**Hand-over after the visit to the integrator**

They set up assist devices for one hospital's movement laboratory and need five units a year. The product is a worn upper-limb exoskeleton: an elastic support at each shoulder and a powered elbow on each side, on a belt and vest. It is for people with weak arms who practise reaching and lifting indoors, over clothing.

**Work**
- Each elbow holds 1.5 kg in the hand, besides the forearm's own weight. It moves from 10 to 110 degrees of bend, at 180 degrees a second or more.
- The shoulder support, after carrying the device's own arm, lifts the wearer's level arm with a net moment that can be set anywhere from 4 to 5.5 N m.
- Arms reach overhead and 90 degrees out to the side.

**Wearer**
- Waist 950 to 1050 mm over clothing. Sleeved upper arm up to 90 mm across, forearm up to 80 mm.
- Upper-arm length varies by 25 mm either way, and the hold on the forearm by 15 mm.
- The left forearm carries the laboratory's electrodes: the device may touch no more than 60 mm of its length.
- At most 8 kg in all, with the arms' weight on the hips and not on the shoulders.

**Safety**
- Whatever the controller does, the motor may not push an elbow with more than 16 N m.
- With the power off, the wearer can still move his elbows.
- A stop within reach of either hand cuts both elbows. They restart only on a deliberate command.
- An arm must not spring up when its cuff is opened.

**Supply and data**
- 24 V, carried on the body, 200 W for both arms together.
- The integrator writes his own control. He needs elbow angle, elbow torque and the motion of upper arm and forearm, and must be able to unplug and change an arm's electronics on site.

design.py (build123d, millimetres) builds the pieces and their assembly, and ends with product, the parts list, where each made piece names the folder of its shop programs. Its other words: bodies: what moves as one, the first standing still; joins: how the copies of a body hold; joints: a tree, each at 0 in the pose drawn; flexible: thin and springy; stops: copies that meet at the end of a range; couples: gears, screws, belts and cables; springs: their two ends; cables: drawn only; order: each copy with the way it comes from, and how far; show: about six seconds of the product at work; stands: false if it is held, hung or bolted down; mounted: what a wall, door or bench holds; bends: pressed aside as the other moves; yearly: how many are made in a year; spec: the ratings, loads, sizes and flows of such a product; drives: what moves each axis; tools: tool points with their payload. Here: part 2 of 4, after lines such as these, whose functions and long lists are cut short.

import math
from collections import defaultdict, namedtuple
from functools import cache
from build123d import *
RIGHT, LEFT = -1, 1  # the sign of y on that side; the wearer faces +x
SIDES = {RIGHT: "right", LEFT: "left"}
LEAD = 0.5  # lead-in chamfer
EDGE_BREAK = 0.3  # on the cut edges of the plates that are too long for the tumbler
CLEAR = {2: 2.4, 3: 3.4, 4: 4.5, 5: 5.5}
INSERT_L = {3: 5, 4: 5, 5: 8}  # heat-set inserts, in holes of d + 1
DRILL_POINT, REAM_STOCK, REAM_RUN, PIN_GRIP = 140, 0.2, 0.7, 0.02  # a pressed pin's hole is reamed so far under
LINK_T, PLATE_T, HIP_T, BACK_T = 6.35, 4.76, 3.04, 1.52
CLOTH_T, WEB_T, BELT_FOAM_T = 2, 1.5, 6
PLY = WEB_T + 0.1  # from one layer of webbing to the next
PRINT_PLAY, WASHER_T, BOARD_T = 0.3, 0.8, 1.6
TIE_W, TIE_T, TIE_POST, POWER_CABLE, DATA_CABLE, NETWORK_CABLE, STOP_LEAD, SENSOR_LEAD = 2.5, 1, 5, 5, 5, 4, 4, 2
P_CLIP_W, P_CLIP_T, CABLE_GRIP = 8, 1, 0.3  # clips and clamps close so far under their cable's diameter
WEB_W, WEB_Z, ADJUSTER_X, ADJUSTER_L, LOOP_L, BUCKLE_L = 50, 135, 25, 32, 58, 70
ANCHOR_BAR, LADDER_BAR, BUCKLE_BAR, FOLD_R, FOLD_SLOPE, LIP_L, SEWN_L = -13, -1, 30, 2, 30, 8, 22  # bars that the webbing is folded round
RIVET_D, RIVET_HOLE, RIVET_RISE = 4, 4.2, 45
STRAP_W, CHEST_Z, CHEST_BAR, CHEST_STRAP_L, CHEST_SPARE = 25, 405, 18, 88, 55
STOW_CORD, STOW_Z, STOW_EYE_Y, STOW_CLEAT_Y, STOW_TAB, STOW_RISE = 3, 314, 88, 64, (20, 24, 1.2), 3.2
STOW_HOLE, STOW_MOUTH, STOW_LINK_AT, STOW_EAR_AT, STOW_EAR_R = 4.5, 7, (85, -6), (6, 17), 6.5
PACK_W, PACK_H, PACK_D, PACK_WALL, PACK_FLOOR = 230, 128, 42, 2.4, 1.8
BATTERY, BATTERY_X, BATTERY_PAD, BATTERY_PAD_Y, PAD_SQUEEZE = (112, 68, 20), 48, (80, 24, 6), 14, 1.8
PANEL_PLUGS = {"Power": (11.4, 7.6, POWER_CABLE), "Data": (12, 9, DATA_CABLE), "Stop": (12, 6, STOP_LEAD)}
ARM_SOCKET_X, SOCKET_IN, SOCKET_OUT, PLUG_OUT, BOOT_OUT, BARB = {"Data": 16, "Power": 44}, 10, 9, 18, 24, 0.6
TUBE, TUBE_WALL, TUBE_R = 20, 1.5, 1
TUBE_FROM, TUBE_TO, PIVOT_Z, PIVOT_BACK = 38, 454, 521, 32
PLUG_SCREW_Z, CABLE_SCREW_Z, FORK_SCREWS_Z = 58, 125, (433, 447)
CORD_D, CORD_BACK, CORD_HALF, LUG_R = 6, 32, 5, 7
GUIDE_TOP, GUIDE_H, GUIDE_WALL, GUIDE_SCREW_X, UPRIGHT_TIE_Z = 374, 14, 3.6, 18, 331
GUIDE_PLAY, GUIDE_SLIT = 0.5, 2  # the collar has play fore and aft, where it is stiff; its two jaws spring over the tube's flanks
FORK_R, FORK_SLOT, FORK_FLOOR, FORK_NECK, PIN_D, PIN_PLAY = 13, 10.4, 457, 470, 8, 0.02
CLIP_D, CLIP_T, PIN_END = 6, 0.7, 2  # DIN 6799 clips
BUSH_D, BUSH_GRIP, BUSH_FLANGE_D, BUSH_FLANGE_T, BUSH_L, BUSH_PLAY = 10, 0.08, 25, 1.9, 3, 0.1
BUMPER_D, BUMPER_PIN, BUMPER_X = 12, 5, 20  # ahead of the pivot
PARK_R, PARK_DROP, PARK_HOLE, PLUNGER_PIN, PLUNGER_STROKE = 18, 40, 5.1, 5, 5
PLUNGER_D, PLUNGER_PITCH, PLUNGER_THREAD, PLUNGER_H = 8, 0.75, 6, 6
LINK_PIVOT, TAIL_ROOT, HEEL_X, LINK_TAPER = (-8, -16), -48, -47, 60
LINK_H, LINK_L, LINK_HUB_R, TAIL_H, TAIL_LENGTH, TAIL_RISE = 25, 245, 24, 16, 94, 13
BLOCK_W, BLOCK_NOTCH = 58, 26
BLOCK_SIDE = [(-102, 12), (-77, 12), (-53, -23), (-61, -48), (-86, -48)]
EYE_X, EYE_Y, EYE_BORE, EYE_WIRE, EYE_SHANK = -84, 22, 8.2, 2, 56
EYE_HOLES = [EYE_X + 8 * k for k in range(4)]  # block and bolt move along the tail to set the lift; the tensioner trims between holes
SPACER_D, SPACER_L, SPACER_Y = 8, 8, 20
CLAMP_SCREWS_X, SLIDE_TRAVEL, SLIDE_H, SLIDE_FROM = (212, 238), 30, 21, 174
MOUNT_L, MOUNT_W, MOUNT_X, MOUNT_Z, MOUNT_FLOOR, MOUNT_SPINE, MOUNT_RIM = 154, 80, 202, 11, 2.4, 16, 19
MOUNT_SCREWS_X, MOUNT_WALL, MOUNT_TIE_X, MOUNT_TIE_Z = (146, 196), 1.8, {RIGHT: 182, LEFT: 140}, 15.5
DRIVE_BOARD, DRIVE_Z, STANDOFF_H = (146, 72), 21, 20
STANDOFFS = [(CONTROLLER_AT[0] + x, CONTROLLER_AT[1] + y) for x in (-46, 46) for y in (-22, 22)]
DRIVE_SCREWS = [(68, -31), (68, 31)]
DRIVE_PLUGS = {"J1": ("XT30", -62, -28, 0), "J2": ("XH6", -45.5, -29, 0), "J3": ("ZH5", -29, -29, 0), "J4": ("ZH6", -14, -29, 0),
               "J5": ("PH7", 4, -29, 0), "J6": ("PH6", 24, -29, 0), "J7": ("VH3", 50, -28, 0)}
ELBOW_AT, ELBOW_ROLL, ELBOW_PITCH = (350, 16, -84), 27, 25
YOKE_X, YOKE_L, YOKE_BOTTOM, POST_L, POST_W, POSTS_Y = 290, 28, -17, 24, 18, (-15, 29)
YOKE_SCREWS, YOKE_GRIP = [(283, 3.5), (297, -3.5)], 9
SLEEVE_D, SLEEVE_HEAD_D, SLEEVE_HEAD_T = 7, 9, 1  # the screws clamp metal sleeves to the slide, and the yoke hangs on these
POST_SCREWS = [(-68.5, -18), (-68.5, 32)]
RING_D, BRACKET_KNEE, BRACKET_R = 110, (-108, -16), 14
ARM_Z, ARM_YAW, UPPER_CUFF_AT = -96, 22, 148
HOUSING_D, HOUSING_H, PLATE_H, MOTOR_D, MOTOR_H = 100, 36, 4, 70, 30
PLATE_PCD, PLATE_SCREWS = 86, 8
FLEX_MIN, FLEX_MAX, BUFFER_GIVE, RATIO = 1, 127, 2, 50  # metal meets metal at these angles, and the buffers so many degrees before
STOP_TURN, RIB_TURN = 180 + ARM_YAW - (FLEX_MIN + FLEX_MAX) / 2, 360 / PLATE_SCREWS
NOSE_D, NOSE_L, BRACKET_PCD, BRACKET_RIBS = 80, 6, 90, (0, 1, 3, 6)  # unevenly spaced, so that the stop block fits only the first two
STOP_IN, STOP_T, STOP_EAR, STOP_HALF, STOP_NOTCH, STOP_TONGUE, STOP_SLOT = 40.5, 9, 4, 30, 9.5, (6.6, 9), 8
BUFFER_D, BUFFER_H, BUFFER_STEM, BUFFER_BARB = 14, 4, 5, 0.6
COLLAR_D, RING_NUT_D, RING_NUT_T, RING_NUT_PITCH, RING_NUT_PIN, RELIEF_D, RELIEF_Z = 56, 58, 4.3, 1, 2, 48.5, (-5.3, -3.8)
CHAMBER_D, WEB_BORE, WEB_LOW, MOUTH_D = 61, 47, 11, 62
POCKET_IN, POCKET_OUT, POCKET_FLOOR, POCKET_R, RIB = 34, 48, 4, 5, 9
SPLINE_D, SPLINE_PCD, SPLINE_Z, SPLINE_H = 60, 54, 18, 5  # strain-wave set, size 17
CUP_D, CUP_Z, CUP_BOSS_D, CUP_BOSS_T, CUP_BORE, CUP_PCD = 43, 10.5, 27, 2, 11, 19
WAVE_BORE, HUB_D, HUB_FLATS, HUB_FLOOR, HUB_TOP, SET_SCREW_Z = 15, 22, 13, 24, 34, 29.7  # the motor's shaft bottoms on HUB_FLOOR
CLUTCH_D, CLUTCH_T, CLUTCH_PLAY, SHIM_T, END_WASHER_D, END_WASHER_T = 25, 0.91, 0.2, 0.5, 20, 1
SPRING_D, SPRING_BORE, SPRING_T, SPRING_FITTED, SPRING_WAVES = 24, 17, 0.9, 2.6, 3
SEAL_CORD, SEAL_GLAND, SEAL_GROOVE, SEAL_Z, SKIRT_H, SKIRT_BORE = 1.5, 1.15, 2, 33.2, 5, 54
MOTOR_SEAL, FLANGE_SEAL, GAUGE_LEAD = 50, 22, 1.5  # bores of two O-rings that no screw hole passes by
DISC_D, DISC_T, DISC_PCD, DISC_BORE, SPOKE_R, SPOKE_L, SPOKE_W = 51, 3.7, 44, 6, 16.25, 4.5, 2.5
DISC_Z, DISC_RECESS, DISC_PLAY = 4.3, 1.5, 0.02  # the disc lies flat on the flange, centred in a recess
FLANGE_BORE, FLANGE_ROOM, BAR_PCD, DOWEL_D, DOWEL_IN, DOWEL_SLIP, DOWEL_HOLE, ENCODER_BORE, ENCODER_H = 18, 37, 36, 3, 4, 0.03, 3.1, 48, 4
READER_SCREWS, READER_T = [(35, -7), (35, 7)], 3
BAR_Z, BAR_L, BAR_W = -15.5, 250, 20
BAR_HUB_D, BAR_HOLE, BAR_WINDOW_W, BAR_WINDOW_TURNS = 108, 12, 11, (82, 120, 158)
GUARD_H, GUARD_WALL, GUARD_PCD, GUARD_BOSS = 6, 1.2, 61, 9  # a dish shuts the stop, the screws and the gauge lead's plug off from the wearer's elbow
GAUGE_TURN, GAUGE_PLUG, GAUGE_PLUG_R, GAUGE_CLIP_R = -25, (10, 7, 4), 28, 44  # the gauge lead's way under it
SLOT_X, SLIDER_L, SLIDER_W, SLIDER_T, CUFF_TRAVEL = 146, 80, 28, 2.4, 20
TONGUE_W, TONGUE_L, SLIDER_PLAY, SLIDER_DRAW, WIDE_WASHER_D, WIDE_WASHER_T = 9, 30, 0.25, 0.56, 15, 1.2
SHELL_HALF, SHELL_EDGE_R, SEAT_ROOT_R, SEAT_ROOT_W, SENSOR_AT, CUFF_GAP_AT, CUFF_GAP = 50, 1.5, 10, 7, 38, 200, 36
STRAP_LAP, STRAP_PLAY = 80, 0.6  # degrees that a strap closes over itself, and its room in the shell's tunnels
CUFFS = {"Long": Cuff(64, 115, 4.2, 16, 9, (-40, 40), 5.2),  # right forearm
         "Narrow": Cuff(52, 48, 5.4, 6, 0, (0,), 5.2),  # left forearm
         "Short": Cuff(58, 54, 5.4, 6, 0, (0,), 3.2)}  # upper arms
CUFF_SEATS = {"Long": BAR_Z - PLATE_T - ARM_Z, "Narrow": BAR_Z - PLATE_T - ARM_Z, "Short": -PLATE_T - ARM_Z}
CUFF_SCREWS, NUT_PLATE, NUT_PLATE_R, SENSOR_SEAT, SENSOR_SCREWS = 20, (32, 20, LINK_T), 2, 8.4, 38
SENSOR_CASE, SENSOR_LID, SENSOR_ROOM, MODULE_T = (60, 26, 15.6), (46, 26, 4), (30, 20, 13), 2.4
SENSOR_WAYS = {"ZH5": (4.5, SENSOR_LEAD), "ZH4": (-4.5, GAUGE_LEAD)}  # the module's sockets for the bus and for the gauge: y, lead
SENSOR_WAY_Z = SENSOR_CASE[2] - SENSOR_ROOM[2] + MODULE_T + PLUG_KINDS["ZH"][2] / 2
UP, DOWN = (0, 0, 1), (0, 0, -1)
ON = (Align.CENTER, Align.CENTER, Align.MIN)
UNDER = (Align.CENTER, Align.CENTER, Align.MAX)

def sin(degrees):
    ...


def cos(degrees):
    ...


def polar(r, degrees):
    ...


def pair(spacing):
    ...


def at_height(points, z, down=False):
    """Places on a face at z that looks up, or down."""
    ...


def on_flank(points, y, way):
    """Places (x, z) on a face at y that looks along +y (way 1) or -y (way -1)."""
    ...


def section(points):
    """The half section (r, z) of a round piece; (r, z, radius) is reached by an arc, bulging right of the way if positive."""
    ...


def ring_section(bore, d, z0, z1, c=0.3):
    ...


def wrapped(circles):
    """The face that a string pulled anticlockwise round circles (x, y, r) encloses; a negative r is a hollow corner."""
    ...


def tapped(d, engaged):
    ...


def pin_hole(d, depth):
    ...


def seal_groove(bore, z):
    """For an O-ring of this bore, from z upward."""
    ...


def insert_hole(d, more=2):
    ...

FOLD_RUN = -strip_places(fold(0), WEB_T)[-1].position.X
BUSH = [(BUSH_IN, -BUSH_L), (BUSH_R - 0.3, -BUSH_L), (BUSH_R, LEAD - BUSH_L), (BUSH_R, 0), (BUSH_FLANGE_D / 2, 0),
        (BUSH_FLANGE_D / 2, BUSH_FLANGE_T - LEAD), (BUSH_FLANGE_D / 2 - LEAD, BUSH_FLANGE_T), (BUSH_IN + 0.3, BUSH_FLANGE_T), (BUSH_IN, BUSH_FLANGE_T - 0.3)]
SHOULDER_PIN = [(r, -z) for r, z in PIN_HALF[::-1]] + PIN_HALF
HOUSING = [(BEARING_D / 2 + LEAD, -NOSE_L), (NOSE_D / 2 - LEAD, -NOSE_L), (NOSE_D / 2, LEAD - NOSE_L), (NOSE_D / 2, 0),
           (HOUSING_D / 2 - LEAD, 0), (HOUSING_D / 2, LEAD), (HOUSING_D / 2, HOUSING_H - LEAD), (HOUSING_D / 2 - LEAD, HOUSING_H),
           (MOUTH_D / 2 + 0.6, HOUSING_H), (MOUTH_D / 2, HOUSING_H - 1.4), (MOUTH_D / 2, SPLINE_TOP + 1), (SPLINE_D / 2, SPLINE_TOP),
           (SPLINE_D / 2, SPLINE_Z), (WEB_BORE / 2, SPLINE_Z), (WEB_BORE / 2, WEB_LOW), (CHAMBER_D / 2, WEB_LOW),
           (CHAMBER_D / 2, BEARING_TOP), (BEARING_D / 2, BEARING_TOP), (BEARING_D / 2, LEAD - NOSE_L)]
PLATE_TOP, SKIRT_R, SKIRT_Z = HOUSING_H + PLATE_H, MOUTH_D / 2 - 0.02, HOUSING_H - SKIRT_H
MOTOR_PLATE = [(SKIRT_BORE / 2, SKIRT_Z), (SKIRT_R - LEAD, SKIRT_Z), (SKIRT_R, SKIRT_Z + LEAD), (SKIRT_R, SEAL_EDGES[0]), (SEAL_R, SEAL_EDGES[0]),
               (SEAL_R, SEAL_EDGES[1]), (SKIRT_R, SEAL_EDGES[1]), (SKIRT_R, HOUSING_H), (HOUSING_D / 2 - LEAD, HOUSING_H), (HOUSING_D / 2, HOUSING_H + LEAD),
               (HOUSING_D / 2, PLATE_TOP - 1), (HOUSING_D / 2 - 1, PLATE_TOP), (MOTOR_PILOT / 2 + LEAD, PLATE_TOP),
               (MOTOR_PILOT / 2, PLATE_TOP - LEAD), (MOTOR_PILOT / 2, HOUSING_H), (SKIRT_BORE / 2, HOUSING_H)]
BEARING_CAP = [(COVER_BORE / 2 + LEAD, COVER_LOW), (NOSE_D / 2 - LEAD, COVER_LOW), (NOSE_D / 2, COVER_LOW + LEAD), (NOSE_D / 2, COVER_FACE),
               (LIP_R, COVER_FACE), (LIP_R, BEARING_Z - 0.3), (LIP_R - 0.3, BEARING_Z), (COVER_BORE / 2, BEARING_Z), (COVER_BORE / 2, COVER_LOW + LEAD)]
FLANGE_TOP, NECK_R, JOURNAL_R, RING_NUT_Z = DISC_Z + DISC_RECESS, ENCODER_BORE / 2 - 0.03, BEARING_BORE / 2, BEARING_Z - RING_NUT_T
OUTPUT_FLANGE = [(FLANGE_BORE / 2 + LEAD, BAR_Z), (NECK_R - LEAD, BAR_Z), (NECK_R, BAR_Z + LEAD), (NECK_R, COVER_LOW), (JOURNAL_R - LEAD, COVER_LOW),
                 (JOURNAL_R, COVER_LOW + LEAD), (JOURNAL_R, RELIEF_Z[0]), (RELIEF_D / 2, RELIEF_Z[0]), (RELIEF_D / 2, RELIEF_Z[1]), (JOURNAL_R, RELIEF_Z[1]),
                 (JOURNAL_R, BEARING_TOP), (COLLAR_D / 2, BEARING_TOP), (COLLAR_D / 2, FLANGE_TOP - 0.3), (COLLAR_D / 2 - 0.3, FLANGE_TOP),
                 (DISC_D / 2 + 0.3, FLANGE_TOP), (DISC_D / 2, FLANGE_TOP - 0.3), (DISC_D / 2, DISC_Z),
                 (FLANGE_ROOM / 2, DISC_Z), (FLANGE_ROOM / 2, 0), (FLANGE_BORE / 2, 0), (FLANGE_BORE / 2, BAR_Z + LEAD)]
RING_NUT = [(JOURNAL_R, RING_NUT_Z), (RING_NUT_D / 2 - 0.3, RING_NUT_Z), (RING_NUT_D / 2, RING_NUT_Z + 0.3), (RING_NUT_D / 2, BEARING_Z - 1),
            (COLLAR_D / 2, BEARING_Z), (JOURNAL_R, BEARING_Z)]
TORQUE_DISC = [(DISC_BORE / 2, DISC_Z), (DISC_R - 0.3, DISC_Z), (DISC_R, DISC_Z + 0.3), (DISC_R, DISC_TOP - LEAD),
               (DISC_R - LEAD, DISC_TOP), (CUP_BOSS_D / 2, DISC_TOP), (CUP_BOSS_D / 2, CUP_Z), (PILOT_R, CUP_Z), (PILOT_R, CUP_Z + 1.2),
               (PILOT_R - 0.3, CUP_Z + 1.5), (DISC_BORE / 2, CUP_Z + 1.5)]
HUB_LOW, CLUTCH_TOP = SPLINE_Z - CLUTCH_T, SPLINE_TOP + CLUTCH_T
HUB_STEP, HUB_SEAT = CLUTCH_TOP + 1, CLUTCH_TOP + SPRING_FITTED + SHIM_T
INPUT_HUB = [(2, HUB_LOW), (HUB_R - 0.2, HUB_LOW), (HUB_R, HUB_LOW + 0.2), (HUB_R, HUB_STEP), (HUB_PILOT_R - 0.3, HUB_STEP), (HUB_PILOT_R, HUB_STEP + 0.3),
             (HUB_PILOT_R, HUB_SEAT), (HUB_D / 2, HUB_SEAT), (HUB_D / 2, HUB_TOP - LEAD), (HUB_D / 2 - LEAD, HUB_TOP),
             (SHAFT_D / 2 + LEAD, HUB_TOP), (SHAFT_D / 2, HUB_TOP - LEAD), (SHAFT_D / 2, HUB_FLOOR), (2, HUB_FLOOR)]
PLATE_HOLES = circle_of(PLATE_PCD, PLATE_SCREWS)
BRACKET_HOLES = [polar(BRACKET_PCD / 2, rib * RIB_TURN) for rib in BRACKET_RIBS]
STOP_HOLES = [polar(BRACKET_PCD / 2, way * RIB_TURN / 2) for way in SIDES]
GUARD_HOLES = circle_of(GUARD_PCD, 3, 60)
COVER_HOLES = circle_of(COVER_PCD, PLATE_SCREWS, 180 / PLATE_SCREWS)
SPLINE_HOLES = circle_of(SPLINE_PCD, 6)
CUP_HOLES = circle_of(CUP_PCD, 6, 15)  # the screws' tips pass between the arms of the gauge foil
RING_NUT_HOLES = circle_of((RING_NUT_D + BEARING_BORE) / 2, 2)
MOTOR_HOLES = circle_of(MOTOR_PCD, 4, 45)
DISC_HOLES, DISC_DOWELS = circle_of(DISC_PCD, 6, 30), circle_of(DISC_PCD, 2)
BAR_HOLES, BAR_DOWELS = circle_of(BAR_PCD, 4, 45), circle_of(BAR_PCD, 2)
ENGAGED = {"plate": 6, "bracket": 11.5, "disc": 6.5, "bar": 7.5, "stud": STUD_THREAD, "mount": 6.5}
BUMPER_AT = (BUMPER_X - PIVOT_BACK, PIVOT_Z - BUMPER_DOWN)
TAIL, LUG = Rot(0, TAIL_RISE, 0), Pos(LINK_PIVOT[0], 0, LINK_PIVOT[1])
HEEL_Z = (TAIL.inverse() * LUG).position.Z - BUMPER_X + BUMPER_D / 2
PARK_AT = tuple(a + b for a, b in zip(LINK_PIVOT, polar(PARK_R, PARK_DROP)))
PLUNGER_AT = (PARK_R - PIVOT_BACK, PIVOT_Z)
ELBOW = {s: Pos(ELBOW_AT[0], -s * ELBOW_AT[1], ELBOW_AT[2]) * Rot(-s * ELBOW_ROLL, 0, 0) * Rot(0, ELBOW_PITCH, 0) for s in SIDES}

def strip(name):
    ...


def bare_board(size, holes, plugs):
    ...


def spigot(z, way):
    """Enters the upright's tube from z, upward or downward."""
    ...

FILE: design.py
@cache
def make_upright():
    with BuildPart() as tube:
        with BuildSketch(Plane.XY.offset(TUBE_FROM)):
            RectangleRounded(TUBE, TUBE, TUBE_R)
            Rectangle(TUBE - 2 * TUBE_WALL, TUBE - 2 * TUBE_WALL, mode=Mode.SUBTRACT)
        extrude(amount=TUBE_TO - TUBE_FROM)
        with Locations(*on_flank([(0, z) for z in (PLUG_SCREW_Z, *FORK_SCREWS_Z)], 0, 1), Pos(0, 0, CABLE_SCREW_Z) * Rot(0, 90, 0)):
            Cylinder(CLEAR[4] / 2, 2 * TUBE, mode=Mode.SUBTRACT)
    return tube.part


@cache
def make_cord_guide():
    """A slit collar with a flared fairlead, wide enough for the cords' eyes, and an ear for the stow cord. Turned over, it serves the left arm."""
    outside, r = TUBE + 2 * GUIDE_WALL, CORD_D / 2 + 0.4
    with BuildPart() as guide:
        with BuildSketch(Plane.XY.offset(GUIDE_TOP)):
            add(wrapped([(outside / 2 - 3, 3 - outside / 2, 3), (outside / 2 - 3, outside / 2 - 3, 3),
                         (-CORD_BACK, outside / 2 - 8, 8), (-CORD_BACK, 8 - outside / 2, 8)]))
            with Locations((GUIDE_SCREW_X - 2, 0)):
                RectangleRounded(13, 14, 2)
            with Locations(STOW_EAR_AT):
                Circle(STOW_EAR_R)
            RectangleRounded(TUBE + GUIDE_PLAY, TUBE, 0.6, mode=Mode.SUBTRACT)
            with Locations((-CORD_BACK - r, 0)):
                RectangleRounded(CORD_BACK + r - outside / 2 - 3, 2 * (CORD_HALF + r), r, align=(Align.MIN, Align.CENTER), mode=Mode.SUBTRACT)
        extrude(amount=-GUIDE_H)
        for end in (-1, 0):
            fillet(guide.faces().sort_by(Axis.Z)[end].inner_wires().sort_by(Axis.X)[0].edges(), 2.5)
            chamfer(guide.faces().sort_by(Axis.Z)[end].inner_wires().sort_by(Axis.X)[-1].edges(), LEAD)
        with Locations((GUIDE_SCREW_X, 0, GUIDE_TOP)):
            Box(TUBE, GUIDE_SLIT, GUIDE_H, align=UNDER, mode=Mode.SUBTRACT)
        with Locations(*at_height([STOW_EAR_AT], GUIDE_TOP), *at_height([STOW_EAR_AT], GUIDE_TOP - GUIDE_H, down=True)):
            CounterSinkHole(STOW_HOLE / 2, STOW_MOUTH / 2, counter_sink_angle=60)
        with Locations(*on_flank([(GUIDE_SCREW_X, GUIDE_TOP - GUIDE_H / 2)], 7, 1)):
            add(insert_hole(3, 1), mode=Mode.SUBTRACT)
            Cylinder(CLEAR[3] / 2, 14, align=UNDER, mode=Mode.SUBTRACT)
    return guide.part


def fork_outline(bottom=TUBE_TO):
    half = TUBE / 2
    return wrapped([(-half, bottom, 0), (half, bottom, 0), (0, PIVOT_Z, half), (-PIVOT_BACK, PIVOT_Z, FORK_R), (-half - 12, FORK_NECK, -12)])


@cache
def make_shoulder_fork():
    """Both cheeks are tapped for the plunger, so that it serves either arm."""
    with BuildPart() as fork:
        with BuildSketch(Plane.XZ):
            add(fork_outline())
        extrude(amount=TUBE / 2, both=True)
        add(spigot(TUBE_TO, -1))
        with BuildSketch(Plane.YZ):
            with Locations((0, PIVOT_Z + FORK_R)):
                SlotOverall(2 * (PIVOT_Z + FORK_R - FORK_FLOOR), FORK_SLOT, rotation=90)
        extrude(amount=PIVOT_BACK + FORK_R + 1, both=True, mode=Mode.SUBTRACT)
        for points, d in (([(-PIVOT_BACK, PIVOT_Z)], PIN_D), ([PLUNGER_AT], PLUNGER_D), ([BUMPER_AT], BUMPER_PIN - PIN_GRIP), ([(0, z) for z in FORK_SCREWS_Z], 4)):
            with Locations(*on_flank(points, 0, 1)):
                Cylinder(d / 2, TUBE, mode=Mode.SUBTRACT)
    return fork.part


@cache
def make_shoulder_pin():
    with BuildPart() as pin:
        revolve(section(SHOULDER_PIN), Axis.Z)
    return pin.part


@cache
def make_shoulder_bush():
    with BuildPart() as bush:
        revolve(section(BUSH), Axis.Z)
    return bush.part


# ---------------------------------------------------------------- upper link

def on_tail(x, z):
    p = (TAIL * Pos(x, 0, z)).position
    return p.X, p.Z


def link_outline():
    """The plunger's pin rides on the round lug until it finds its hole."""
    top, edge = LINK_H / 2, TAIL_H / 2
    throat = LINK_PIVOT[0] + math.sqrt((LINK_HUB_R + 8) ** 2 - (top + 8 + LINK_PIVOT[1]) ** 2) + 0.2
    return wrapped([(LINK_L - 3, 3 - top, 3), (LINK_L - 3, top - 3, 3), (LINK_TAPER, top + 40, -40), (*on_tail(TAIL_ROOT, edge + 40), -40),
                    (*on_tail(2 - TAIL_LENGTH, edge - 2), 2), (*on_tail(2 - TAIL_LENGTH, 2 - edge), 2), (*on_tail(HEEL_X - 14, -edge - 8), -8),
                    (*on_tail(HEEL_X + 4, HEEL_Z + 4), 4), (*on_tail(HEEL_X + 11, HEEL_Z - 6), -6), (*LINK_PIVOT, LINK_HUB_R), (throat, -top - 8, -8)])


def stow_mouths():
    """The stow cord's hole is countersunk on both flanks, so that it does not chafe."""
    return [on_flank([STOW_LINK_AT], way * LINK_T / 2, way)[0] for way in SIDES]


@cache
def make_upper_link():
    outline = link_outline()
    with BuildPart() as link:
        with BuildSketch(Plane.XZ):
            add(outline)
            for place, d in ((LINK_PIVOT, BUSH_D), (PARK_AT, PARK_HOLE)):
                with Locations(place):
                    Circle(d / 2, mode=Mode.SUBTRACT)
            with Locations(*[on_tail(x, 0) for x in EYE_HOLES]):
                Circle(CLEAR[5] / 2, mode=Mode.SUBTRACT)
            with Locations(*[(x, 0) for x in CLAMP_SCREWS_X]):
                Circle(2, mode=Mode.SUBTRACT)
        extrude(amount=LINK_T / 2, both=True)
        chamfer([edge for flank in link.faces().filter_by(Axis.Y) for edge in flank.outer_wire().edges()], EDGE_BREAK)
        with Locations(*stow_mouths()):
            CounterSinkHole(STOW_HOLE / 2, STOW_MOUTH / 2, counter_sink_angle=90)
        with Locations(*at_height([(x, 0) for x in MOUNT_SCREWS_X], LINK_H / 2)):
            add(tapped(3, ENGAGED["mount"]), mode=Mode.SUBTRACT)
    return link.part


@cache
def make_rocker_block():
    """Rides on the link's tail; its two slotted legs guide the cords' eyes, and straddle the upright when the arm is raised."""
    with BuildPart() as block:
        with BuildSketch(Plane.XZ) as side:
            Polygon(*BLOCK_SIDE[::-1], align=None)
            fillet(side.vertices().filter_by(lambda v: v.Y < 0), 6)
            chamfer(side.vertices().filter_by(lambda v: v.Y > 0), 1.5)
        extrude(amount=BLOCK_W / 2, both=True)
        for y, width, top in ((0, BLOCK_NOTCH, -TAIL_H / 2), *[(way * SPACER_Y, SPACER_L + PRINT_PLAY, EYE_BORE / 2 + EYE_WIRE + 1.1) for way in SIDES]):
            with Locations((EYE_X, y, top)):
                Box(TAIL_LENGTH, width, BLOCK_W, align=UNDER, mode=Mode.SUBTRACT)
        with Locations((EYE_X, 0, TAIL_H / 2)):
            Box(TAIL_LENGTH, LINK_T + PRINT_PLAY, LINK_H, align=UNDER, mode=Mode.SUBTRACT)
        with Locations(*on_flank([(EYE_X, 0)], 0, 1)):
            Cylinder(CLEAR[5] / 2, BLOCK_W, mode=Mode.SUBTRACT)
    return block.part


@cache
def make_board_mount():
    with BuildPart() as mount:
        with BuildSketch(Plane.XY.offset(MOUNT_Z)):
            RectangleRounded(MOUNT_L, MOUNT_W, 5)
        extrude(amount=MOUNT_RIM - MOUNT_Z)
        with BuildSketch(Plane.XY.offset(MOUNT_Z + MOUNT_FLOOR)):
            RectangleRounded(MOUNT_L - 2 * MOUNT_WALL, MOUNT_W - 2 * MOUNT_WALL, 5 - MOUNT_WALL)
        extrude(amount=MOUNT_RIM, mode=Mode.SUBTRACT)
        with Locations(*[(x - MOUNT_X, s * MOUNT_W / 2, MOUNT_TIE_Z) for s, x in MOUNT_TIE_X.items()]), Locations(*pair(TIE_POST + 2)):  # for a cable tie
            Box(2, 2 * MOUNT_WALL, 3, mode=Mode.SUBTRACT)
        with Locations((0, 0, MOUNT_Z)):
            Box(MOUNT_L - 2, 14, MOUNT_SPINE - MOUNT_Z, align=ON)
        with Locations(*at_height(STANDOFFS + DRIVE_SCREWS, MOUNT_Z)):
            Cylinder(4.2, DRIVE_Z - MOUNT_Z, align=ON)
        with Locations(*at_height(STANDOFFS + DRIVE_SCREWS, DRIVE_Z)):
            add(insert_hole(3), mode=Mode.SUBTRACT)
        with Locations((0, 0, LINK_H / 2)):  # a groove that finds the link's upper edge
            Box(MOUNT_L, LINK_T + 0.4, LINK_H, align=UNDER, mode=Mode.SUBTRACT)
        with Locations(*at_height([(x - MOUNT_X, 0) for x in MOUNT_SCREWS_X], MOUNT_SPINE)):
            Hole(CLEAR[3] / 2)
    return mount.part


@cache
def make_drive_board():
    return bare_board(DRIVE_BOARD, STANDOFFS + DRIVE_SCREWS, DRIVE_PLUGS)


def slide_outline():
    end, first, last = YOKE_X + YOKE_L / 2, *CLAMP_SCREWS_X
    with BuildSketch() as flat:
        with Locations(((SLIDE_FROM + end) / 2, 0)):
            RectangleRounded(end - SLIDE_FROM, SLIDE_H, 3)
        with Locations(((first + last) / 2, 0)):
            SlotOverall(last - first + 2 * SLIDE_TRAVEL + 4.1, CLEAR[4], mode=Mode.SUBTRACT)
    return flat.face()


@cache
def make_length_slide():
    with BuildPart() as slide:
        with BuildSketch(Plane.XZ):
            add(slide_outline())
            with Locations(*YOKE_SCREWS):
                Circle(2, mode=Mode.SUBTRACT)
        extrude(amount=LINK_T / 2, both=True)
    return slide.part


@cache
def make_right_yoke():
    """Two posts that stand on the slanted elbow bracket, under a head that is screwed to the length slide."""
    outer, inner = POSTS_Y[0] - POST_W / 2, POSTS_Y[1] + POST_W / 2
    with BuildPart() as yoke:
        with BuildSketch(Plane.XY.offset(SLIDE_H / 2)):
            with Locations((YOKE_X, (outer + inner) / 2)):
                RectangleRounded(YOKE_L, inner - outer, 3)
        extrude(amount=YOKE_BOTTOM - SLIDE_H / 2)
        with BuildSketch(Plane.XY.offset(YOKE_BOTTOM)):
            with Locations(*[(YOKE_X, y) for y in POSTS_Y]):
                RectangleRounded(POST_L, POST_W, 3)
        extrude(amount=ELBOW_AT[2])
        split(bisect_by=Plane(ELBOW[RIGHT]), keep=Keep.TOP)
        chamfer(yoke.faces().filter_by(Plane(ELBOW[RIGHT])).edges(), 1)
        with Locations((YOKE_X, PRINT_PLAY / 2 - LINK_T, -SLIDE_H / 2)):  # the screws draw the slide against the sleeves in the outer wall
            Box(YOKE_L, LINK_T + PRINT_PLAY, SLIDE_H, align=ON, mode=Mode.SUBTRACT)
        with Locations(*on_flank(YOKE_SCREWS, -1.5 * LINK_T - YOKE_GRIP, -1)):
            Cylinder(SLEEVE_HEAD_D / 2 + 0.2, POST_W, align=ON, mode=Mode.SUBTRACT)
            Cylinder(SLEEVE_D / 2, YOKE_GRIP, align=UNDER, mode=Mode.SUBTRACT)
            Cylinder(CLEAR[4] / 2, YOKE_GRIP + LINK_T + 1.5, align=UNDER, mode=Mode.SUBTRACT)
        with Locations(*[ELBOW[RIGHT] * spot for spot in at_height(POST_SCREWS, 0, down=True)]):
            add(insert_hole(5, 1), mode=Mode.SUBTRACT)
    return yoke.part


def make_left_yoke():
    with BuildPart() as yoke:
        mirror(make_right_yoke(), Plane.XZ)
    return yoke.part


# ---------------------------------------------------------------- elbow

def upper_cuff_holes():
    return [polar(UPPER_CUFF_AT + x, 180 - ARM_YAW) for x, _ in pair(CUFF_SCREWS)]


def housing_screws():
    return [polar(BRACKET_PCD / 2, (rib - 0.5) * RIB_TURN - STOP_TURN) for rib in BRACKET_RIBS]


def bracket_drilled():
    """Points and size of each kind of hole."""
    return [(housing_screws() + POST_SCREWS, CLEAR[5]), (upper_cuff_holes(), CLEAR[4])]


def bracket_outline():
    with BuildSketch() as flat:
        add(wrapped([(0, 0, RING_D / 2), (-68, 107, -60), (*upper_cuff_holes()[1], BRACKET_R), (*BRACKET_KNEE, BRACKET_R)]))
        Circle(NOSE_D / 2 + 0.2, mode=Mode.SUBTRACT)
        with Locations((-69, 6)):
            SlotOverall(24, 20, mode=Mode.SUBTRACT)
        with Locations((-104, 6)):
            SlotOverall(36, 20, rotation=110, mode=Mode.SUBTRACT)
    return flat.face()


@cache
def make_elbow_bracket():
    """Turned over, the same plate serves the left arm."""
    with BuildPart() as bracket:
        extrude(bracket_outline(), PLATE_T, dir=DOWN)
        for points, d in bracket_drilled():
            with Locations(*points):
                Hole(d / 2)
    return bracket.part


def housing_pocket():
    """Between the rib on +x and the next."""
    with BuildSketch() as pocket:
        Circle(POCKET_OUT)
        Circle(POCKET_IN, mode=Mode.SUBTRACT)
        step = 360 / PLATE_SCREWS
        apex = Vector(polar(RIB / 2 / sin(step / 2), step / 2))
        Polygon(apex, apex + Vector(HOUSING_D, 0), apex + Vector(polar(HOUSING_D, step)), align=None, mode=Mode.INTERSECT)
        fillet(pocket.vertices(), POCKET_R)
    return pocket.face()


@cache
def make_elbow_housing():
    pocket = housing_pocket()
    with BuildPart() as housing:
        revolve(section(HOUSING), Axis.Z)
        with BuildSketch(Plane.XY.offset(POCKET_FLOOR)):
            with PolarLocations(0, PLATE_SCREWS):
                add(pocket)
        extrude(amount=HOUSING_H, mode=Mode.SUBTRACT)
        with Locations(*at_height(PLATE_HOLES, HOUSING_H)):
            add(tapped(3, ENGAGED["plate"]), mode=Mode.SUBTRACT)
        with Locations(*at_height(SPLINE_HOLES, SPLINE_Z)):
            Cylinder(1.5, SPLINE_Z - WEB_LOW, align=UNDER, mode=Mode.SUBTRACT)
        with Locations(*at_height(COVER_HOLES, POCKET_FLOOR)):
            Cylinder(1.5, POCKET_FLOOR + NOSE_L, align=UNDER, mode=Mode.SUBTRACT)
        with Locations(*at_height(BRACKET_HOLES, 0, down=True)):
            add(tapped(5, ENGAGED["bracket"]), mode=Mode.SUBTRACT)
    return housing.part


def stop_outline():
    arc = Edge.make_three_point_arc(*[polar((STOP_IN + RING_D / 2) / 2, turn) for turn in (-STOP_HALF, 0, STOP_HALF)])
    with BuildSketch() as flat:
        SlotArc(arc, RING_D / 2 - STOP_IN)
    return flat.face()


def stop_notch(way):
    """Takes a screw's head."""
    with BuildSketch() as flat:
        with PolarLocations(BRACKET_PCD / 2 - 3, 1, way * RIB_TURN / 2):
            SlotCenterToCenter(6, STOP_NOTCH)
    return flat.face()


def stop_tongue():
    with BuildSketch() as flat:
        with Locations((BRACKET_PCD / 2, 0)):
            RectangleRounded(*STOP_TONGUE, 1)
    return flat.face()


@cache
def make_stop_block():
    """Two of the housing's screws hold it under the bracket; its tongue runs in the forearm bar's slot, and reaches on to the buffers."""
    outline, tongue, notches = stop_outline(), stop_tongue(), [stop_notch(way) for way in SIDES]
    with BuildPart() as block:
        extrude(outline, STOP_T, dir=UP)
        with BuildSketch(Plane.XY.offset(STOP_EAR)):
            add(notches)
        extrude(amount=STOP_T, mode=Mode.SUBTRACT)
        extrude(tongue, BUFFER_H - BAR_Z, dir=UP)
        with Locations(*STOP_HOLES):
            Hole(CLEAR[5] / 2)
    return block.part


@cache
def make_motor_plate():
    with BuildPart() as plate:
        revolve(section(MOTOR_PLATE), Axis.Z)
        add(seal_groove(MOTOR_SEAL, PLATE_TOP - SEAL_GLAND), mode=Mode.SUBTRACT)
        with Locations(*at_height(PLATE_HOLES, PLATE_TOP)):
            CounterSinkHole(CLEAR[3] / 2, SCREW_HEADS["ISO10642"][3][0] / 2, counter_sink_angle=90)
        with Locations(*at_height(MOTOR_HOLES, PLATE_TOP)):
            Hole(CLEAR[4] / 2)
    return plate.part


@cache
def make_bearing_cap():
    with BuildPart() as cap:
        revolve(section(BEARING_CAP), Axis.Z)
        with Locations(*COVER_HOLES):
            Hole(CLEAR[3] / 2)
        with Locations(*READER_SCREWS):
            Hole(1)
    return cap.part


@cache
def make_output_flange():
    with BuildPart() as flange:
        revolve(section(OUTPUT_FLANGE), Axis.Z)
        add(seal_groove(FLANGE_SEAL, BAR_Z), mode=Mode.SUBTRACT)
        for spots, hole in ((at_height(DISC_HOLES, DISC_Z), tapped(3, ENGAGED["disc"])),
                            (at_height(DISC_DOWELS, DISC_Z), pin_hole(DOWEL_D, DOWEL_IN)),
                            (at_height(BAR_HOLES, BAR_Z, down=True), tapped(4, ENGAGED["bar"])),
                            (at_height(BAR_DOWELS, BAR_Z, down=True), pin_hole(DOWEL_D, DOWEL_IN))):
            with Locations(*spots):
                add(hole, mode=Mode.SUBTRACT)
    return flange.part


@cache
def make_ring_nut():
    """M50 x 1; clamps the bearing's inner ring against the flange's collar."""
    with BuildPart() as nut:
        revolve(section(RING_NUT), Axis.Z)
        with Locations(*at_height(RING_NUT_HOLES, RING_NUT_Z, down=True)):  # for a pin spanner
            Cylinder(RING_NUT_PIN / 2, RING_NUT_PIN, align=UNDER, mode=Mode.SUBTRACT)
    return nut.part


def disc_window():
    """Between the spoke on +x and the next."""
    start = math.degrees(math.asin((SPOKE_W + SPOKE_L) / 2 / SPOKE_R))
    arc = Edge.make_three_point_arc(*[polar(SPOKE_R, a) for a in (start, 45, 90 - start)])
    with BuildSketch() as window:
        SlotArc(arc, SPOKE_L)
    return window.face()


@cache
def make_torque_disc():
    """The flexspline drives the hub; four gauged spokes carry the torque to the rim."""
    window = disc_window()
    with BuildPart() as disc:
        revolve(section(TORQUE_DISC), Axis.Z)
        with BuildSketch():
            with PolarLocations(0, 4):
                add(window)
        extrude(amount=CUP_Z, mode=Mode.SUBTRACT)
        for points, d in ((DISC_HOLES, CLEAR[3]), (DISC_DOWELS, DOWEL_D + DOWEL_SLIP), (CUP_HOLES, 3)):
            with Locations(*at_height(points, CUP_Z)):
                Hole(d / 2)
    return disc.part


@cache
def make_input_hub():
    with BuildPart() as hub:
        revolve(section(INPUT_HUB), Axis.Z)
        with Locations(*at_height(pair(HUB_FLATS + 2), HUB_STEP)):  # two flats drive the clutch washers
            Box(2, WAVE_BORE, HUB_STEP - HUB_LOW, align=UNDER, mode=Mode.SUBTRACT)
        with Locations(Pos(0, 0, SET_SCREW_Z) * Rot(0, 90, 0)):
            Cylinder(2, WAVE_BORE, align=ON, mode=Mode.SUBTRACT)
    return hub.part


@cache
def make_clutch_washer():
    with BuildPart() as washer:
        Cylinder(CLUTCH_D / 2, CLUTCH_T, align=ON)
        with BuildSketch():
            Circle((WAVE_BORE + CLUTCH_PLAY) / 2)
            Rectangle(HUB_FLATS + CLUTCH_PLAY, CLUTCH_D, mode=Mode.INTERSECT)
        extrude(amount=CLUTCH_T, mode=Mode.SUBTRACT)
    return washer.part

# ---------------------------------------------------------------- forearm and cuffs

def stop_slot():
    """Its flat ends meet the whole face of the stop block's tongue."""
    half = (FLEX_MAX - FLEX_MIN) / 2
    apex = Vector(STOP_TONGUE[1] / 2 / sin(half), 0)
    with BuildSketch() as slot:
        Circle((BRACKET_PCD + STOP_SLOT) / 2)
        Circle((BRACKET_PCD - STOP_SLOT) / 2, mode=Mode.SUBTRACT)
        Polygon(apex, *[apex + Vector(polar(BAR_HUB_D, 180 + turn)) for turn in (-half, 0, half)], align=None, mode=Mode.INTERSECT)
        fillet(slot.vertices(), 1.5)
    return slot.face()


def buffer_holes():
    turn = (FLEX_MAX - FLEX_MIN) / 2 - BUFFER_GIVE + math.degrees(math.asin((STOP_TONGUE[1] + BUFFER_D) / BRACKET_PCD))
    return [polar(BRACKET_PCD / 2, 180 + way * turn) for way in (1, -1)]


def gauge_way(r, below=0):
    """A place under the bar's hub on the gauge lead's way, with x along the lead and z toward the wearer."""
    return Rot(0, 0, GAUGE_TURN) * Pos(r, 0, BAR_Z - PLATE_T - below) * Rot(180, 0, 0)


def gauge_clip():
    return gauge_way(GAUGE_CLIP_R) * Rot(0, 0, 90) * Pos(-p_clip_eye(GAUGE_LEAD)[0], 0, 0)


def bar_tapped():
    """M3 for the guard, and for the gauge lead's clip on either face."""
    x, y, _ = gauge_clip().position
    return GUARD_HOLES + [(x, way * y) for way in SIDES]


def bar_drilled():
    return [(BAR_HOLES, CLEAR[4]), (BAR_DOWELS, DOWEL_HOLE), (buffer_holes(), BUFFER_STEM)]


def bar_rims(face):
    """What a hand can meet on one face of the bar: the outline and the cuff's slot."""
    return face.outer_wire(), face.inner_wires().sort_by(Axis.X)[-1]


def bar_outline():
    """The round hub covers the drive."""
    slot, arcs = stop_slot(), [Edge.make_three_point_arc(*[polar(GUARD_PCD / 2, way * turn) for turn in BAR_WINDOW_TURNS]) for way in SIDES]
    with BuildSketch() as flat:
        Rectangle(BAR_L, BAR_W, align=(Align.MIN, Align.CENTER))
        Circle(BAR_HUB_D / 2)
        fillet(flat.vertices().filter_by(lambda v: abs(v.Y) > 1), 6)
        add(slot, mode=Mode.SUBTRACT)
        for arc in arcs:
            SlotArc(arc, BAR_WINDOW_W, mode=Mode.SUBTRACT)
        Circle(BAR_HOLE / 2, mode=Mode.SUBTRACT)
        with Locations((SLOT_X, 0)):
            SlotOverall(TONGUE_L + 2 * CUFF_TRAVEL, TONGUE_W + 2 * SLIDER_PLAY, mode=Mode.SUBTRACT)
    return flat.face()


@cache
def make_forearm_bar():
    """Symmetric about its length: it serves either arm, either face up."""
    outline = bar_outline()
    with BuildPart() as bar:
        extrude(outline, PLATE_T, dir=DOWN)
        chamfer([edge for face in bar.faces().filter_by(Axis.Z) for wire in bar_rims(face) for edge in wire.edges()], EDGE_BREAK)
        for points, d in (*bar_drilled(), (bar_tapped(), 3)):
            with Locations(*points):
                Hole(d / 2)
    return bar.part


@cache
def make_elbow_guard():
    """Its rim lies on the bar's hub, at z = 0."""
    with BuildPart() as guard:
        Cylinder(BAR_HUB_D / 2, GUARD_H, align=UNDER)
        chamfer(guard.faces().sort_by(Axis.Z)[0].edges(), 0.8)
        Cylinder(BAR_HUB_D / 2 - GUARD_WALL, GUARD_H - GUARD_WALL, align=UNDER, mode=Mode.SUBTRACT)
        with Locations(*GUARD_HOLES):
            Cylinder(GUARD_BOSS / 2, GUARD_H, align=UNDER)
        with Locations(*at_height(GUARD_HOLES, -GUARD_H, down=True)):
            CounterSinkHole(CLEAR[3] / 2, SCREW_HEADS["ISO10642"][3][0] / 2, counter_sink_angle=90)
        with PolarLocations(BAR_HUB_D / 2, 1, GAUGE_TURN):  # a way out for the gauge lead
            Box(4 * GUARD_WALL, GAUGE_LEAD + 1, GAUGE_LEAD + 1.5, align=UNDER, mode=Mode.SUBTRACT)
    return guard.part


@cache
def make_cuff_slider():
    """Straddles the bar, with its tongue in the slot; two screws clamp the bar between it and the cuff."""
    deep = PLATE_T - SLIDER_DRAW
    with BuildPart() as slider:
        with BuildSketch():
            RectangleRounded(SLIDER_L, SLIDER_W, 3)
        extrude(amount=deep + SLIDER_T)
        chamfer(slider.faces().sort_by(Axis.Z)[-1].edges(), 0.8)
        with BuildSketch():
            Rectangle(SLIDER_L, BAR_W + 2 * SLIDER_PLAY)
            SlotOverall(TONGUE_L, TONGUE_W, mode=Mode.SUBTRACT)
        extrude(amount=deep, mode=Mode.SUBTRACT)
        with Locations(*pair(CUFF_SCREWS)):
            Hole(CLEAR[4] / 2)
    return slider.part


def cuff_seat(name):
    """The middle of the face that the cuff is screwed on by."""
    return Pos(CUFFS[name].back, 0, CUFF_SEATS[name])


def sensor_spot(name):
    """On a seat of its own; on the upper arm, on the flank of the tall seat."""
    if name == "Short":
        return on_flank([(0, CUFF_SEATS[name] - SENSOR_CASE[1] / 2 - 1)], SLIDER_W / 2, 1)[0]
    return Rot(-SENSOR_AT, 0, 0) * Pos(0, 0, CUFFS[name].r + SENSOR_SEAT)


@cache
def cuff_shell(name):
    """A crescent that the straps pass over, through tunnels in its seats. Turned end for end, the short one serves the left arm."""
    cuff, seat = CUFFS[name], cuff_seat(name)
    with BuildPart() as shell:
        with BuildSketch(Plane.YZ) as end:
            with Locations((0, cuff.wall)):
                Circle(cuff.r)
            Polygon((0, 0), *[polar(3 * cuff.r, 90 + a) for a in (-SHELL_HALF, 0, SHELL_HALF)], align=None, mode=Mode.INTERSECT)
            fillet(end.vertices().filter_by(lambda v: abs(v.X) > 1), SHELL_EDGE_R)
            Rectangle(SLIDER_W, CUFF_SEATS[name], align=(Align.CENTER, Align.MIN))
            if name != "Short":
                fillet(end.vertices().filter_by(lambda v: abs(abs(v.X) - SLIDER_W / 2) < 0.01 and cuff.r < v.Y < CUFF_SEATS[name] - 1), SEAT_ROOT_R)
                with PolarLocations(cuff.r + SENSOR_SEAT, 1, 90 - SENSOR_AT):
                    RectangleRounded(2 * SENSOR_SEAT, SENSOR_CASE[1], SHELL_EDGE_R, align=(Align.MAX, Align.CENTER))
            Circle(cuff.r, mode=Mode.SUBTRACT)
        extrude(amount=cuff.length / 2, both=True)
        with BuildSketch(*[Plane.YZ.offset(x) for x in cuff.straps]):
            with Locations(*pair(SLIDER_W + SEAT_ROOT_W)):  # the seat's fillets stop at each strap
                Rectangle(SEAT_ROOT_W, CUFF_SEATS[name], align=(Align.CENTER, Align.MIN))
            with Locations((0, cuff.wall)):
                Circle(cuff.r + WEB_T + STRAP_PLAY)
                Circle(cuff.r, mode=Mode.SUBTRACT)
        extrude(amount=(STRAP_W + STRAP_PLAY) / 2, both=True, mode=Mode.SUBTRACT)
        length, width, t = NUT_PLATE
        # The nut plate's pocket keeps both side walls, which carry the elbow's torque; it opens to the end, or in the long shell by a slope to the bore.
        half, deep = length / 2 + PRINT_PLAY, t + (cuff.wall if name == "Long" else PRINT_PLAY)
        slope, far = (deep, half) if name == "Long" else (0, cuff.length)
        with BuildSketch(Plane(seat * Pos(0, 0, -cuff.roof) * Rot(90, 0, 0))):
            Polygon((-half, 0), (-half - slope, -deep), (far, -deep), (far, 0), align=None)
        extrude(amount=width / 2 + PRINT_PLAY, both=True, mode=Mode.SUBTRACT)
        with Locations(*[seat * place for place in at_height(pair(CUFF_SCREWS), 0)]):
            Cylinder(CLEAR[4] / 2, cuff.roof + t + 1.2, align=UNDER, mode=Mode.SUBTRACT)
        with Locations(*[sensor_spot(name) * place for place in at_height(pair(SENSOR_SCREWS), 0)]):
            add(insert_hole(3), mode=Mode.SUBTRACT)
    return shell.part


@cache
def make_nut_plate():
    with BuildPart() as plate:
        with BuildSketch():
            RectangleRounded(*NUT_PLATE[:2], NUT_PLATE_R)
            with Locations(*pair(CUFF_SCREWS)):
                Circle(2, mode=Mode.SUBTRACT)
        extrude(amount=NUT_PLATE[2])
    return plate.part


def make_long_shell():
    return cuff_shell("Long")


def make_long_wrap():
    return strip("long_wrap")


def make_long_pad():
    return strip("long_pad")


def make_long_strap():
    return strip("long_strap")


def make_narrow_shell():
    return cuff_shell("Narrow")


def make_narrow_wrap():
    return strip("narrow_wrap")


def make_narrow_pad():
    return strip("narrow_pad")


def make_narrow_strap():
    return strip("narrow_strap")


def make_short_shell():
    return cuff_shell("Short")


def make_short_wrap():
    return strip("short_wrap")


def make_short_pad():
    return strip("short_pad")


def make_short_strap():
    return strip("short_strap")


@cache
def make_sensor_case():
    length, width, height = SENSOR_CASE
    with BuildPart() as case:
        with BuildSketch():
            RectangleRounded(length, width, 6)
        extrude(amount=height)
        chamfer(case.faces().sort_by(Axis.Z)[0].edges(), 1)
        with Locations((0, 0, height)):
            Box(*SENSOR_ROOM, align=UNDER, mode=Mode.SUBTRACT)
        for y, lead in SENSOR_WAYS.values():
            with Locations((-length / 4, y, SENSOR_WAY_Z - lead / 2)):
                Box(length / 2, SENSOR_LEAD + 2 * PRINT_PLAY, height, align=ON, mode=Mode.SUBTRACT)
        with Locations(*pair(SENSOR_SCREWS)):
            Hole(CLEAR[3] / 2)
    return case.part


@cache
def make_sensor_lid():
    with BuildPart() as lid:
        with BuildSketch():
            RectangleRounded(*SENSOR_LID[:2], 2)
        extrude(amount=SENSOR_LID[2])
        chamfer(lid.faces().sort_by(Axis.Z)[-1].edges(), 0.6)
        Box(SENSOR_ROOM[0] - 0.6, SENSOR_ROOM[1] - 0.6, 1.2, align=UNDER)
        for y, lead in SENSOR_WAYS.values():  # tongues that clamp the leads in their ways
            with Locations((-(SENSOR_LID[0] + SENSOR_ROOM[0]) / 4, y)):
                Box(6, SENSOR_LEAD, SENSOR_CASE[2] - SENSOR_WAY_Z - lead / 2 + CABLE_GRIP, align=UNDER)
        with Locations(*pair(SENSOR_SCREWS)):
            Hole(CLEAR[3] / 2)
    return lid.part


# ---------------------------------------------------------------- bought parts

SCREW_HEADS = {  # head diameter, head height, key
    "ISO4762": {2: (3.8, 2, 1.5), 3: (5.5, 3, 2.5), 4: (7, 4, 3), 5: (8.5, 5, 4)},
    "ISO7380": {3: (5.7, 1.65, 2), 4: (7.6, 2.2, 2.5), 5: (9.5, 2.75, 3)},
    "ISO10642": {3: (6.72, 1.86, 2)},
    "ISO4026": {4: (4, 0, 2)},
}
SCREW_KINDS = {"Cap": "ISO4762", "Button": "ISO7380", "Countersunk": "ISO10642", "Set": "ISO4026"}


def hexagon(across_flats):
    return Face(Wire.make_polygon([polar(across_flats / 2 / cos(30), a) for a in range(0, 360, 60)]))


@cache
def make_screw(kind, d, length):
    across, high, key = SCREW_HEADS[SCREW_KINDS[kind]][d]
    r, head = d / 2, across / 2
    top = {"Cap": [(r, 0), (head, 0), (head, high - 0.3), (head - 0.3, high)], "Button": [(r, 0), (head, 0), (head, 0.3), (0.6 * key, high, across / 2)],
           "Countersunk": [(r, -high), (head, 0)], "Set": [(r, 0)]}[kind]
    with BuildPart() as screw:
        revolve(section([(0, -length), (r - 0.12 * d, -length), (r, 0.12 * d - length), *top, (0, top[-1][1])]), Axis.Z)
        with BuildSketch(Plane.XY.offset(top[-1][1])):
            add(hexagon(key))
        extrude(amount=-0.35 * d, mode=Mode.SUBTRACT)
    return screw.part


@cache
def make_ring(bore, d, z0, z1, c=0.1):
    """Inserts, washers, dowels, sleeves and bearing rings."""
    with BuildPart() as ring:
        revolve(ring_section(bore, d, z0, z1, c), Axis.Z)
    return ring.part


def make_insert(d):
    return make_ring(d, d + 1, -INSERT_L[d], 0)


@cache
def make_yoke_sleeve():
    with BuildPart() as sleeve:
        Cylinder(SLEEVE_HEAD_D / 2, SLEEVE_HEAD_T, align=ON)
        Cylinder(SLEEVE_D / 2, YOKE_GRIP, align=UNDER)
        Hole(2.15)
    return sleeve.part


@cache
def make_rivet(grip):
    r = RIVET_D / 2
    with BuildPart() as rivet:
        revolve(section([(0, -grip - 2.4), (3.5, -grip, 3.8), (r, -grip), (r, 0), (3.5, 0), (0, 2.4, 3.8)]), Axis.Z)
    return rivet.part


@cache
def make_nut(d, across_flats, height):
    with BuildPart() as nut:
        extrude(hexagon(across_flats), height, dir=UP)
        Hole(d / 2)
    return nut.part


@cache
def make_lock_nut():
    with BuildPart() as nut:
        extrude(hexagon(8), 4.7, dir=UP)
        with Locations((0, 0, 4.7)):
            Cone(3.75, 3.2, 1.5, align=ON)
        Hole(2.5)
    return nut.part


@cache
def make_clip():
    with BuildPart() as clip:
        with BuildSketch():
            Circle(CLIP_D)
            Circle(CLIP_D / 2, mode=Mode.SUBTRACT)
            Polygon((0, -2.6), (7, -3.4), (7, 3.4), (0, 2.6), align=None, mode=Mode.SUBTRACT)
        extrude(amount=CLIP_T)
    return clip.part


@cache
def make_o_ring(bore):
    with BuildPart() as ring:
        Torus((bore + SEAL_CORD) / 2, SEAL_CORD / 2)
    return ring.part


def web_bar(web):
    """What webbing is folded round; its lower ply runs beneath."""
    return Solid.make_cylinder(FOLD_R - 0.02, web + 2, Plane((0, -web / 2 - 1, WEB_T + FOLD_R), z_dir=(0, 1, 0)))


def web_lip(web):
    """Pinches the webbing's free end on the loaded ply, which locks it; lifting the lip lets it run."""
    return Solid.make_box(LIP_L, web + 2, 3, Plane((FOLD_RUN, -web / 2 - 1, PLY + WEB_T)))


@cache
def make_buckle(web):
    """Side-release, with a bar for the webbing at each end; the chest buckle's ends are ladder-locks."""
    bar = BUCKLE_BAR if web == WEB_W else CHEST_BAR
    with BuildPart() as buckle:
        with BuildSketch():
            RectangleRounded(BUCKLE_L, web + 8, 3)
            with Locations((0, web / 2 + 9), (0, -web / 2 - 9)):
                Circle(10, mode=Mode.SUBTRACT)
        extrude(amount=9)
        chamfer(buckle.faces().sort_by(Axis.Z)[-1].edges(), 1.5)
        with PolarLocations(bar - 6, 2):
            Box(BUCKLE_L, web + 1, 9, align=(Align.MIN, Align.CENTER, Align.MIN), mode=Mode.SUBTRACT)
        with PolarLocations(bar, 2):
            add([web_bar(web)] + [web_lip(web)] * (web == STRAP_W))
    return buckle.part


def make_buckle_half(way):
    """The socket takes the right webbing, and the plug the left."""
    with BuildPart() as half:
        add(make_buckle(WEB_W))
        split(bisect_by=Plane.YZ, keep=Keep.TOP if way == LEFT else Keep.BOTTOM)
    return half.part


@cache
def make_adjuster():
    with BuildPart() as adjuster:
        with BuildSketch():
            with Locations(*[(0, way * (WEB_W / 2 + 2.5)) for way in SIDES]):
                RectangleRounded(ADJUSTER_L, 4, 1.5)
        extrude(amount=7)
        with Locations((ANCHOR_BAR, 0), (LADDER_BAR, 0)):
            add(web_bar(WEB_W))
        with Locations((LADDER_BAR, 0)):
            add(web_lip(WEB_W))
    return adjuster.part


def make_battery():
    with BuildPart() as battery:
        Box(*BATTERY, align=ON)
        fillet(battery.edges().filter_by(Axis.Y), 6)
    return battery.part


@cache
def make_gland():
    with BuildPart() as gland:
        revolve(section([(3, -8), (6, -8), (6, 5.5), (8.3, 5.5), (8.3, 17), (6, 22), (3, 22)]), Axis.Z)
        extrude(hexagon(15), 3.5, dir=UP)
        Cylinder(3, 3.5, align=ON, mode=Mode.SUBTRACT)
    return gland.part


@cache
def make_grommet():
    """Cupped, so that the lead has room to bend."""
    r = BAR_HOLE / 2
    with BuildPart() as grommet:
        revolve(section([(GAUGE_LEAD / 2, -1.5), (r - 1.5, -1.5), (r - 1.5, -PLATE_T - 1), (r + 1.5, -PLATE_T - 1), (r + 1.5, -PLATE_T), (r, -PLATE_T), (r, 0),
                         (r + 0.6, 0), (r - 0.5, 1.5), (GAUGE_LEAD / 2, 1.5)]), Axis.Z)
    return grommet.part


@cache
def make_gauge_plug():
    """The plug, on the gauge's short tail, passes through the bar's hole; its socket is on the lead to the cuff."""
    length, width, height = GAUGE_PLUG
    with BuildPart() as plug:
        with Locations((1, 0, 0)):
            Box(length - 2, width, height, align=ON)
        with Locations((0, 0, height / 2)):
            Box(length, width - 1, height - 0.8)
    return plug.part


@cache
def make_panel_socket(kind):
    """Two sprung ears catch behind the wall, and the plug's latch behind the ramp."""
    width, height, _ = PANEL_PLUGS[kind]
    x, y = width / 2, height / 2
    with BuildPart() as socket:
        with BuildSketch(Plane.XZ):
            Polygon((x + 1.2, 0), (x + 1.2, -8), (x + 1.8, -8), (x + 2 + BARB, -PACK_WALL), (x + 2, -PACK_WALL), (x + 2, 0), align=None)
            mirror(about=Plane.YZ)
        extrude(amount=2, both=True)
        Box(width + 7, height + 2, 1.2, align=ON)
        Box(width, height, SOCKET_IN, align=UNDER)
        Box(width, height, SOCKET_OUT, align=ON)
        with BuildSketch(Plane.YZ):
            Polygon((y, SOCKET_OUT - 3), (y + BARB, SOCKET_OUT - 3), (y, SOCKET_OUT - 1), align=None)
        extrude(amount=1, both=True)
        with Locations((0, 0, 2)):
            Box(width - 1.8, height - 1.8, SOCKET_OUT, align=ON, mode=Mode.SUBTRACT)
    return socket.part


@cache
def make_panel_plug(kind):
    """With its latch, and a moulded boot that grips the cable."""
    width, height, cable = PANEL_PLUGS[kind]
    y, catch = height / 2, SOCKET_OUT - 3
    with BuildPart() as plug:
        with Locations((0, 0, SOCKET_OUT)):
            Box(width - 2, height - 2, SOCKET_OUT - 2.2, align=UNDER)
            Box(width, height, PLUG_OUT - SOCKET_OUT, align=ON)
            Cylinder(cable / 2 + 0.8, BOOT_OUT - SOCKET_OUT, align=ON)
        with BuildSketch(Plane.YZ):
            Polygon((y, PLUG_OUT - 1), (y, PLUG_OUT - 3), (y + 0.8, PLUG_OUT - 3), (y + 0.8, catch), (y + 0.1, catch), (y + 0.8, catch - 2), (y + 1.7, catch - 2),
                    (y + 1.7, PLUG_OUT - 1), align=None)
        extrude(amount=1.5, both=True)
    return plug.part


@cache
def make_stow_eye():
    """Both stow cords pass through it, along x."""
    with BuildPart() as eye:
        with BuildSketch():
            RectangleRounded(*STOW_TAB[:2], 3)
        extrude(amount=STOW_TAB[2])
        with BuildSketch(Plane.YZ):
            with Locations((0, STOW_RISE)):
                SlotCenterToCenter(STOW_CORD + 1, STOW_CORD + 5)
                SlotCenterToCenter(STOW_CORD + 1, STOW_CORD + 1.4, mode=Mode.SUBTRACT)
        extrude(amount=3, both=True)
        split(bisect_by=Plane.XY)
    return eye.part


@cache
def make_stow_cleat():
    """The cord runs along x; a sprung cam inside holds it until the button is pressed."""
    with BuildPart() as cleat:
        with BuildSketch():
            RectangleRounded(*STOW_TAB[:2], 3)
        extrude(amount=STOW_TAB[2])
        with BuildSketch():
            RectangleRounded(STOW_TAB[0] - 2, 12, 3)
        extrude(amount=7)
        Cylinder(3.5, 9, align=ON)
        with Locations(Pos(0, 0, STOW_RISE) * Rot(0, 90, 0)):
            Hole(STOW_CORD / 2 + 0.2)
    return cleat.part


def tie_round(circles):
    """A cable tie, drawn tight round these corners and its cable."""
    x, y, r = circles[0]
    with BuildPart() as tie:
        with BuildSketch():
            add(wrapped([(x, y, r + TIE_T) for x, y, r in circles]))
            with Locations((x, y + r)):
                Rectangle(4, 3.5, align=(Align.CENTER, Align.MIN))
            add(wrapped(circles), mode=Mode.SUBTRACT)
        extrude(amount=TIE_W / 2, both=True)
    return tie.part


@cache
def make_mount_tie():
    r = POWER_CABLE / 2 + 0.1
    return tie_round([(0, r, r), *[(x, 0.1 - MOUNT_WALL, 0.1) for x, _ in pair(TIE_POST - 0.2)]])


@cache
def make_upright_tie():
    c, r = TUBE / 2 - TUBE_R, DATA_CABLE / 2 + 0.1
    return tie_round([(0, TUBE / 2 + r, r), (-c, c, TUBE_R), (-c, -c, TUBE_R), (c, -c, TUBE_R), (c, c, TUBE_R)])


def p_clip_eye(d):
    return P_CLIP_W / 2 + P_CLIP_T + d / 2 + 1, 0, P_CLIP_T + d / 2


@cache
def make_p_clip(d, screw):
    """The screw stands at the origin, and the cable runs along y."""
    x, _, z = p_clip_eye(d)
    with BuildPart() as clip:
        with BuildSketch():
            Circle(P_CLIP_W / 2)
            Rectangle(x, P_CLIP_W, align=(Align.MIN, Align.CENTER))
            Circle(CLEAR[screw] / 2, mode=Mode.SUBTRACT)
        extrude(amount=P_CLIP_T)
        with Locations(*on_flank([(x, z)], 0, 1)):
            Cylinder(z - 0.1, P_CLIP_W)
            Cylinder((d - CABLE_GRIP) / 2, P_CLIP_W, mode=Mode.SUBTRACT)
    return clip.part


@cache
def make_buffer():
    r, stem, low = BUFFER_D / 2, BUFFER_STEM / 2, -PLATE_T - BUFFER_H
    with BuildPart() as buffer:
        revolve(section([(0, low), (r - LEAD, low), (r, low + LEAD), (r, -PLATE_T), (stem, -PLATE_T), (stem, 0), (stem + BUFFER_BARB, 0),
                         (stem + BUFFER_BARB, 0.4), (stem - 0.5, 1.2), (0, 1.2)]), Axis.Z)
    return buffer.part


@cache
def make_wave_spring():
    rise, steps = (SPRING_FITTED - SPRING_T) / 2 + 0.2, 8
    with BuildPart() as wave:
        for k in range(steps + 1):
            with BuildSketch(Plane.XZ.rotated((0, 0, 360 * k / steps / SPRING_WAVES))):
                with Locations(((SPRING_D + SPRING_BORE) / 4, SPRING_FITTED / 2 + rise * sin(360 * k / steps))):
                    Rectangle((SPRING_D - SPRING_BORE) / 2, SPRING_T)
        loft()
    with BuildPart() as spring:
        with PolarLocations(0, SPRING_WAVES):
            add(wave.part)
    return spring.part


@cache
def make_plunger_body():
    with BuildPart() as body:
        extrude(hexagon(10), PLUNGER_H, dir=UP)
        Cylinder(PLUNGER_D / 2, PLUNGER_THREAD, align=UNDER)
        with Locations((0, 0, PLUNGER_H)):
            Cylinder(4.5, PLUNGER_STROKE + 2, align=ON)
        Hole(PLUNGER_PIN / 2 + 0.02)
    return body.part


@cache
def make_plunger_knob():
    """Drawn back and turned on to its rest, with its pin flush; the spring and the rest are inside."""
    r, low, floor = PLUNGER_PIN / 2, PLUNGER_H + PLUNGER_STROKE, PLUNGER_H + 2 * PLUNGER_STROKE + 2
    with BuildPart() as knob:
        revolve(section([(0, -PLUNGER_THREAD), (r - LEAD, -PLUNGER_THREAD), (r, LEAD - PLUNGER_THREAD), (r, floor), (4.6, floor), (4.6, low), (6, low),
                         (6, floor - 2), (9, floor), (9, floor + 2), (0, floor + 4, 22)]), Axis.Z)
    return knob.part


def make_start_button():
    with BuildPart() as button:
        revolve(section([(0, -18), (5, -18), (5, -10), (6, -10), (6, 0), (8, 0), (8, 3), (5, 3), (5, 2.5), (0, 2.5)]), Axis.Z)
    return button.part
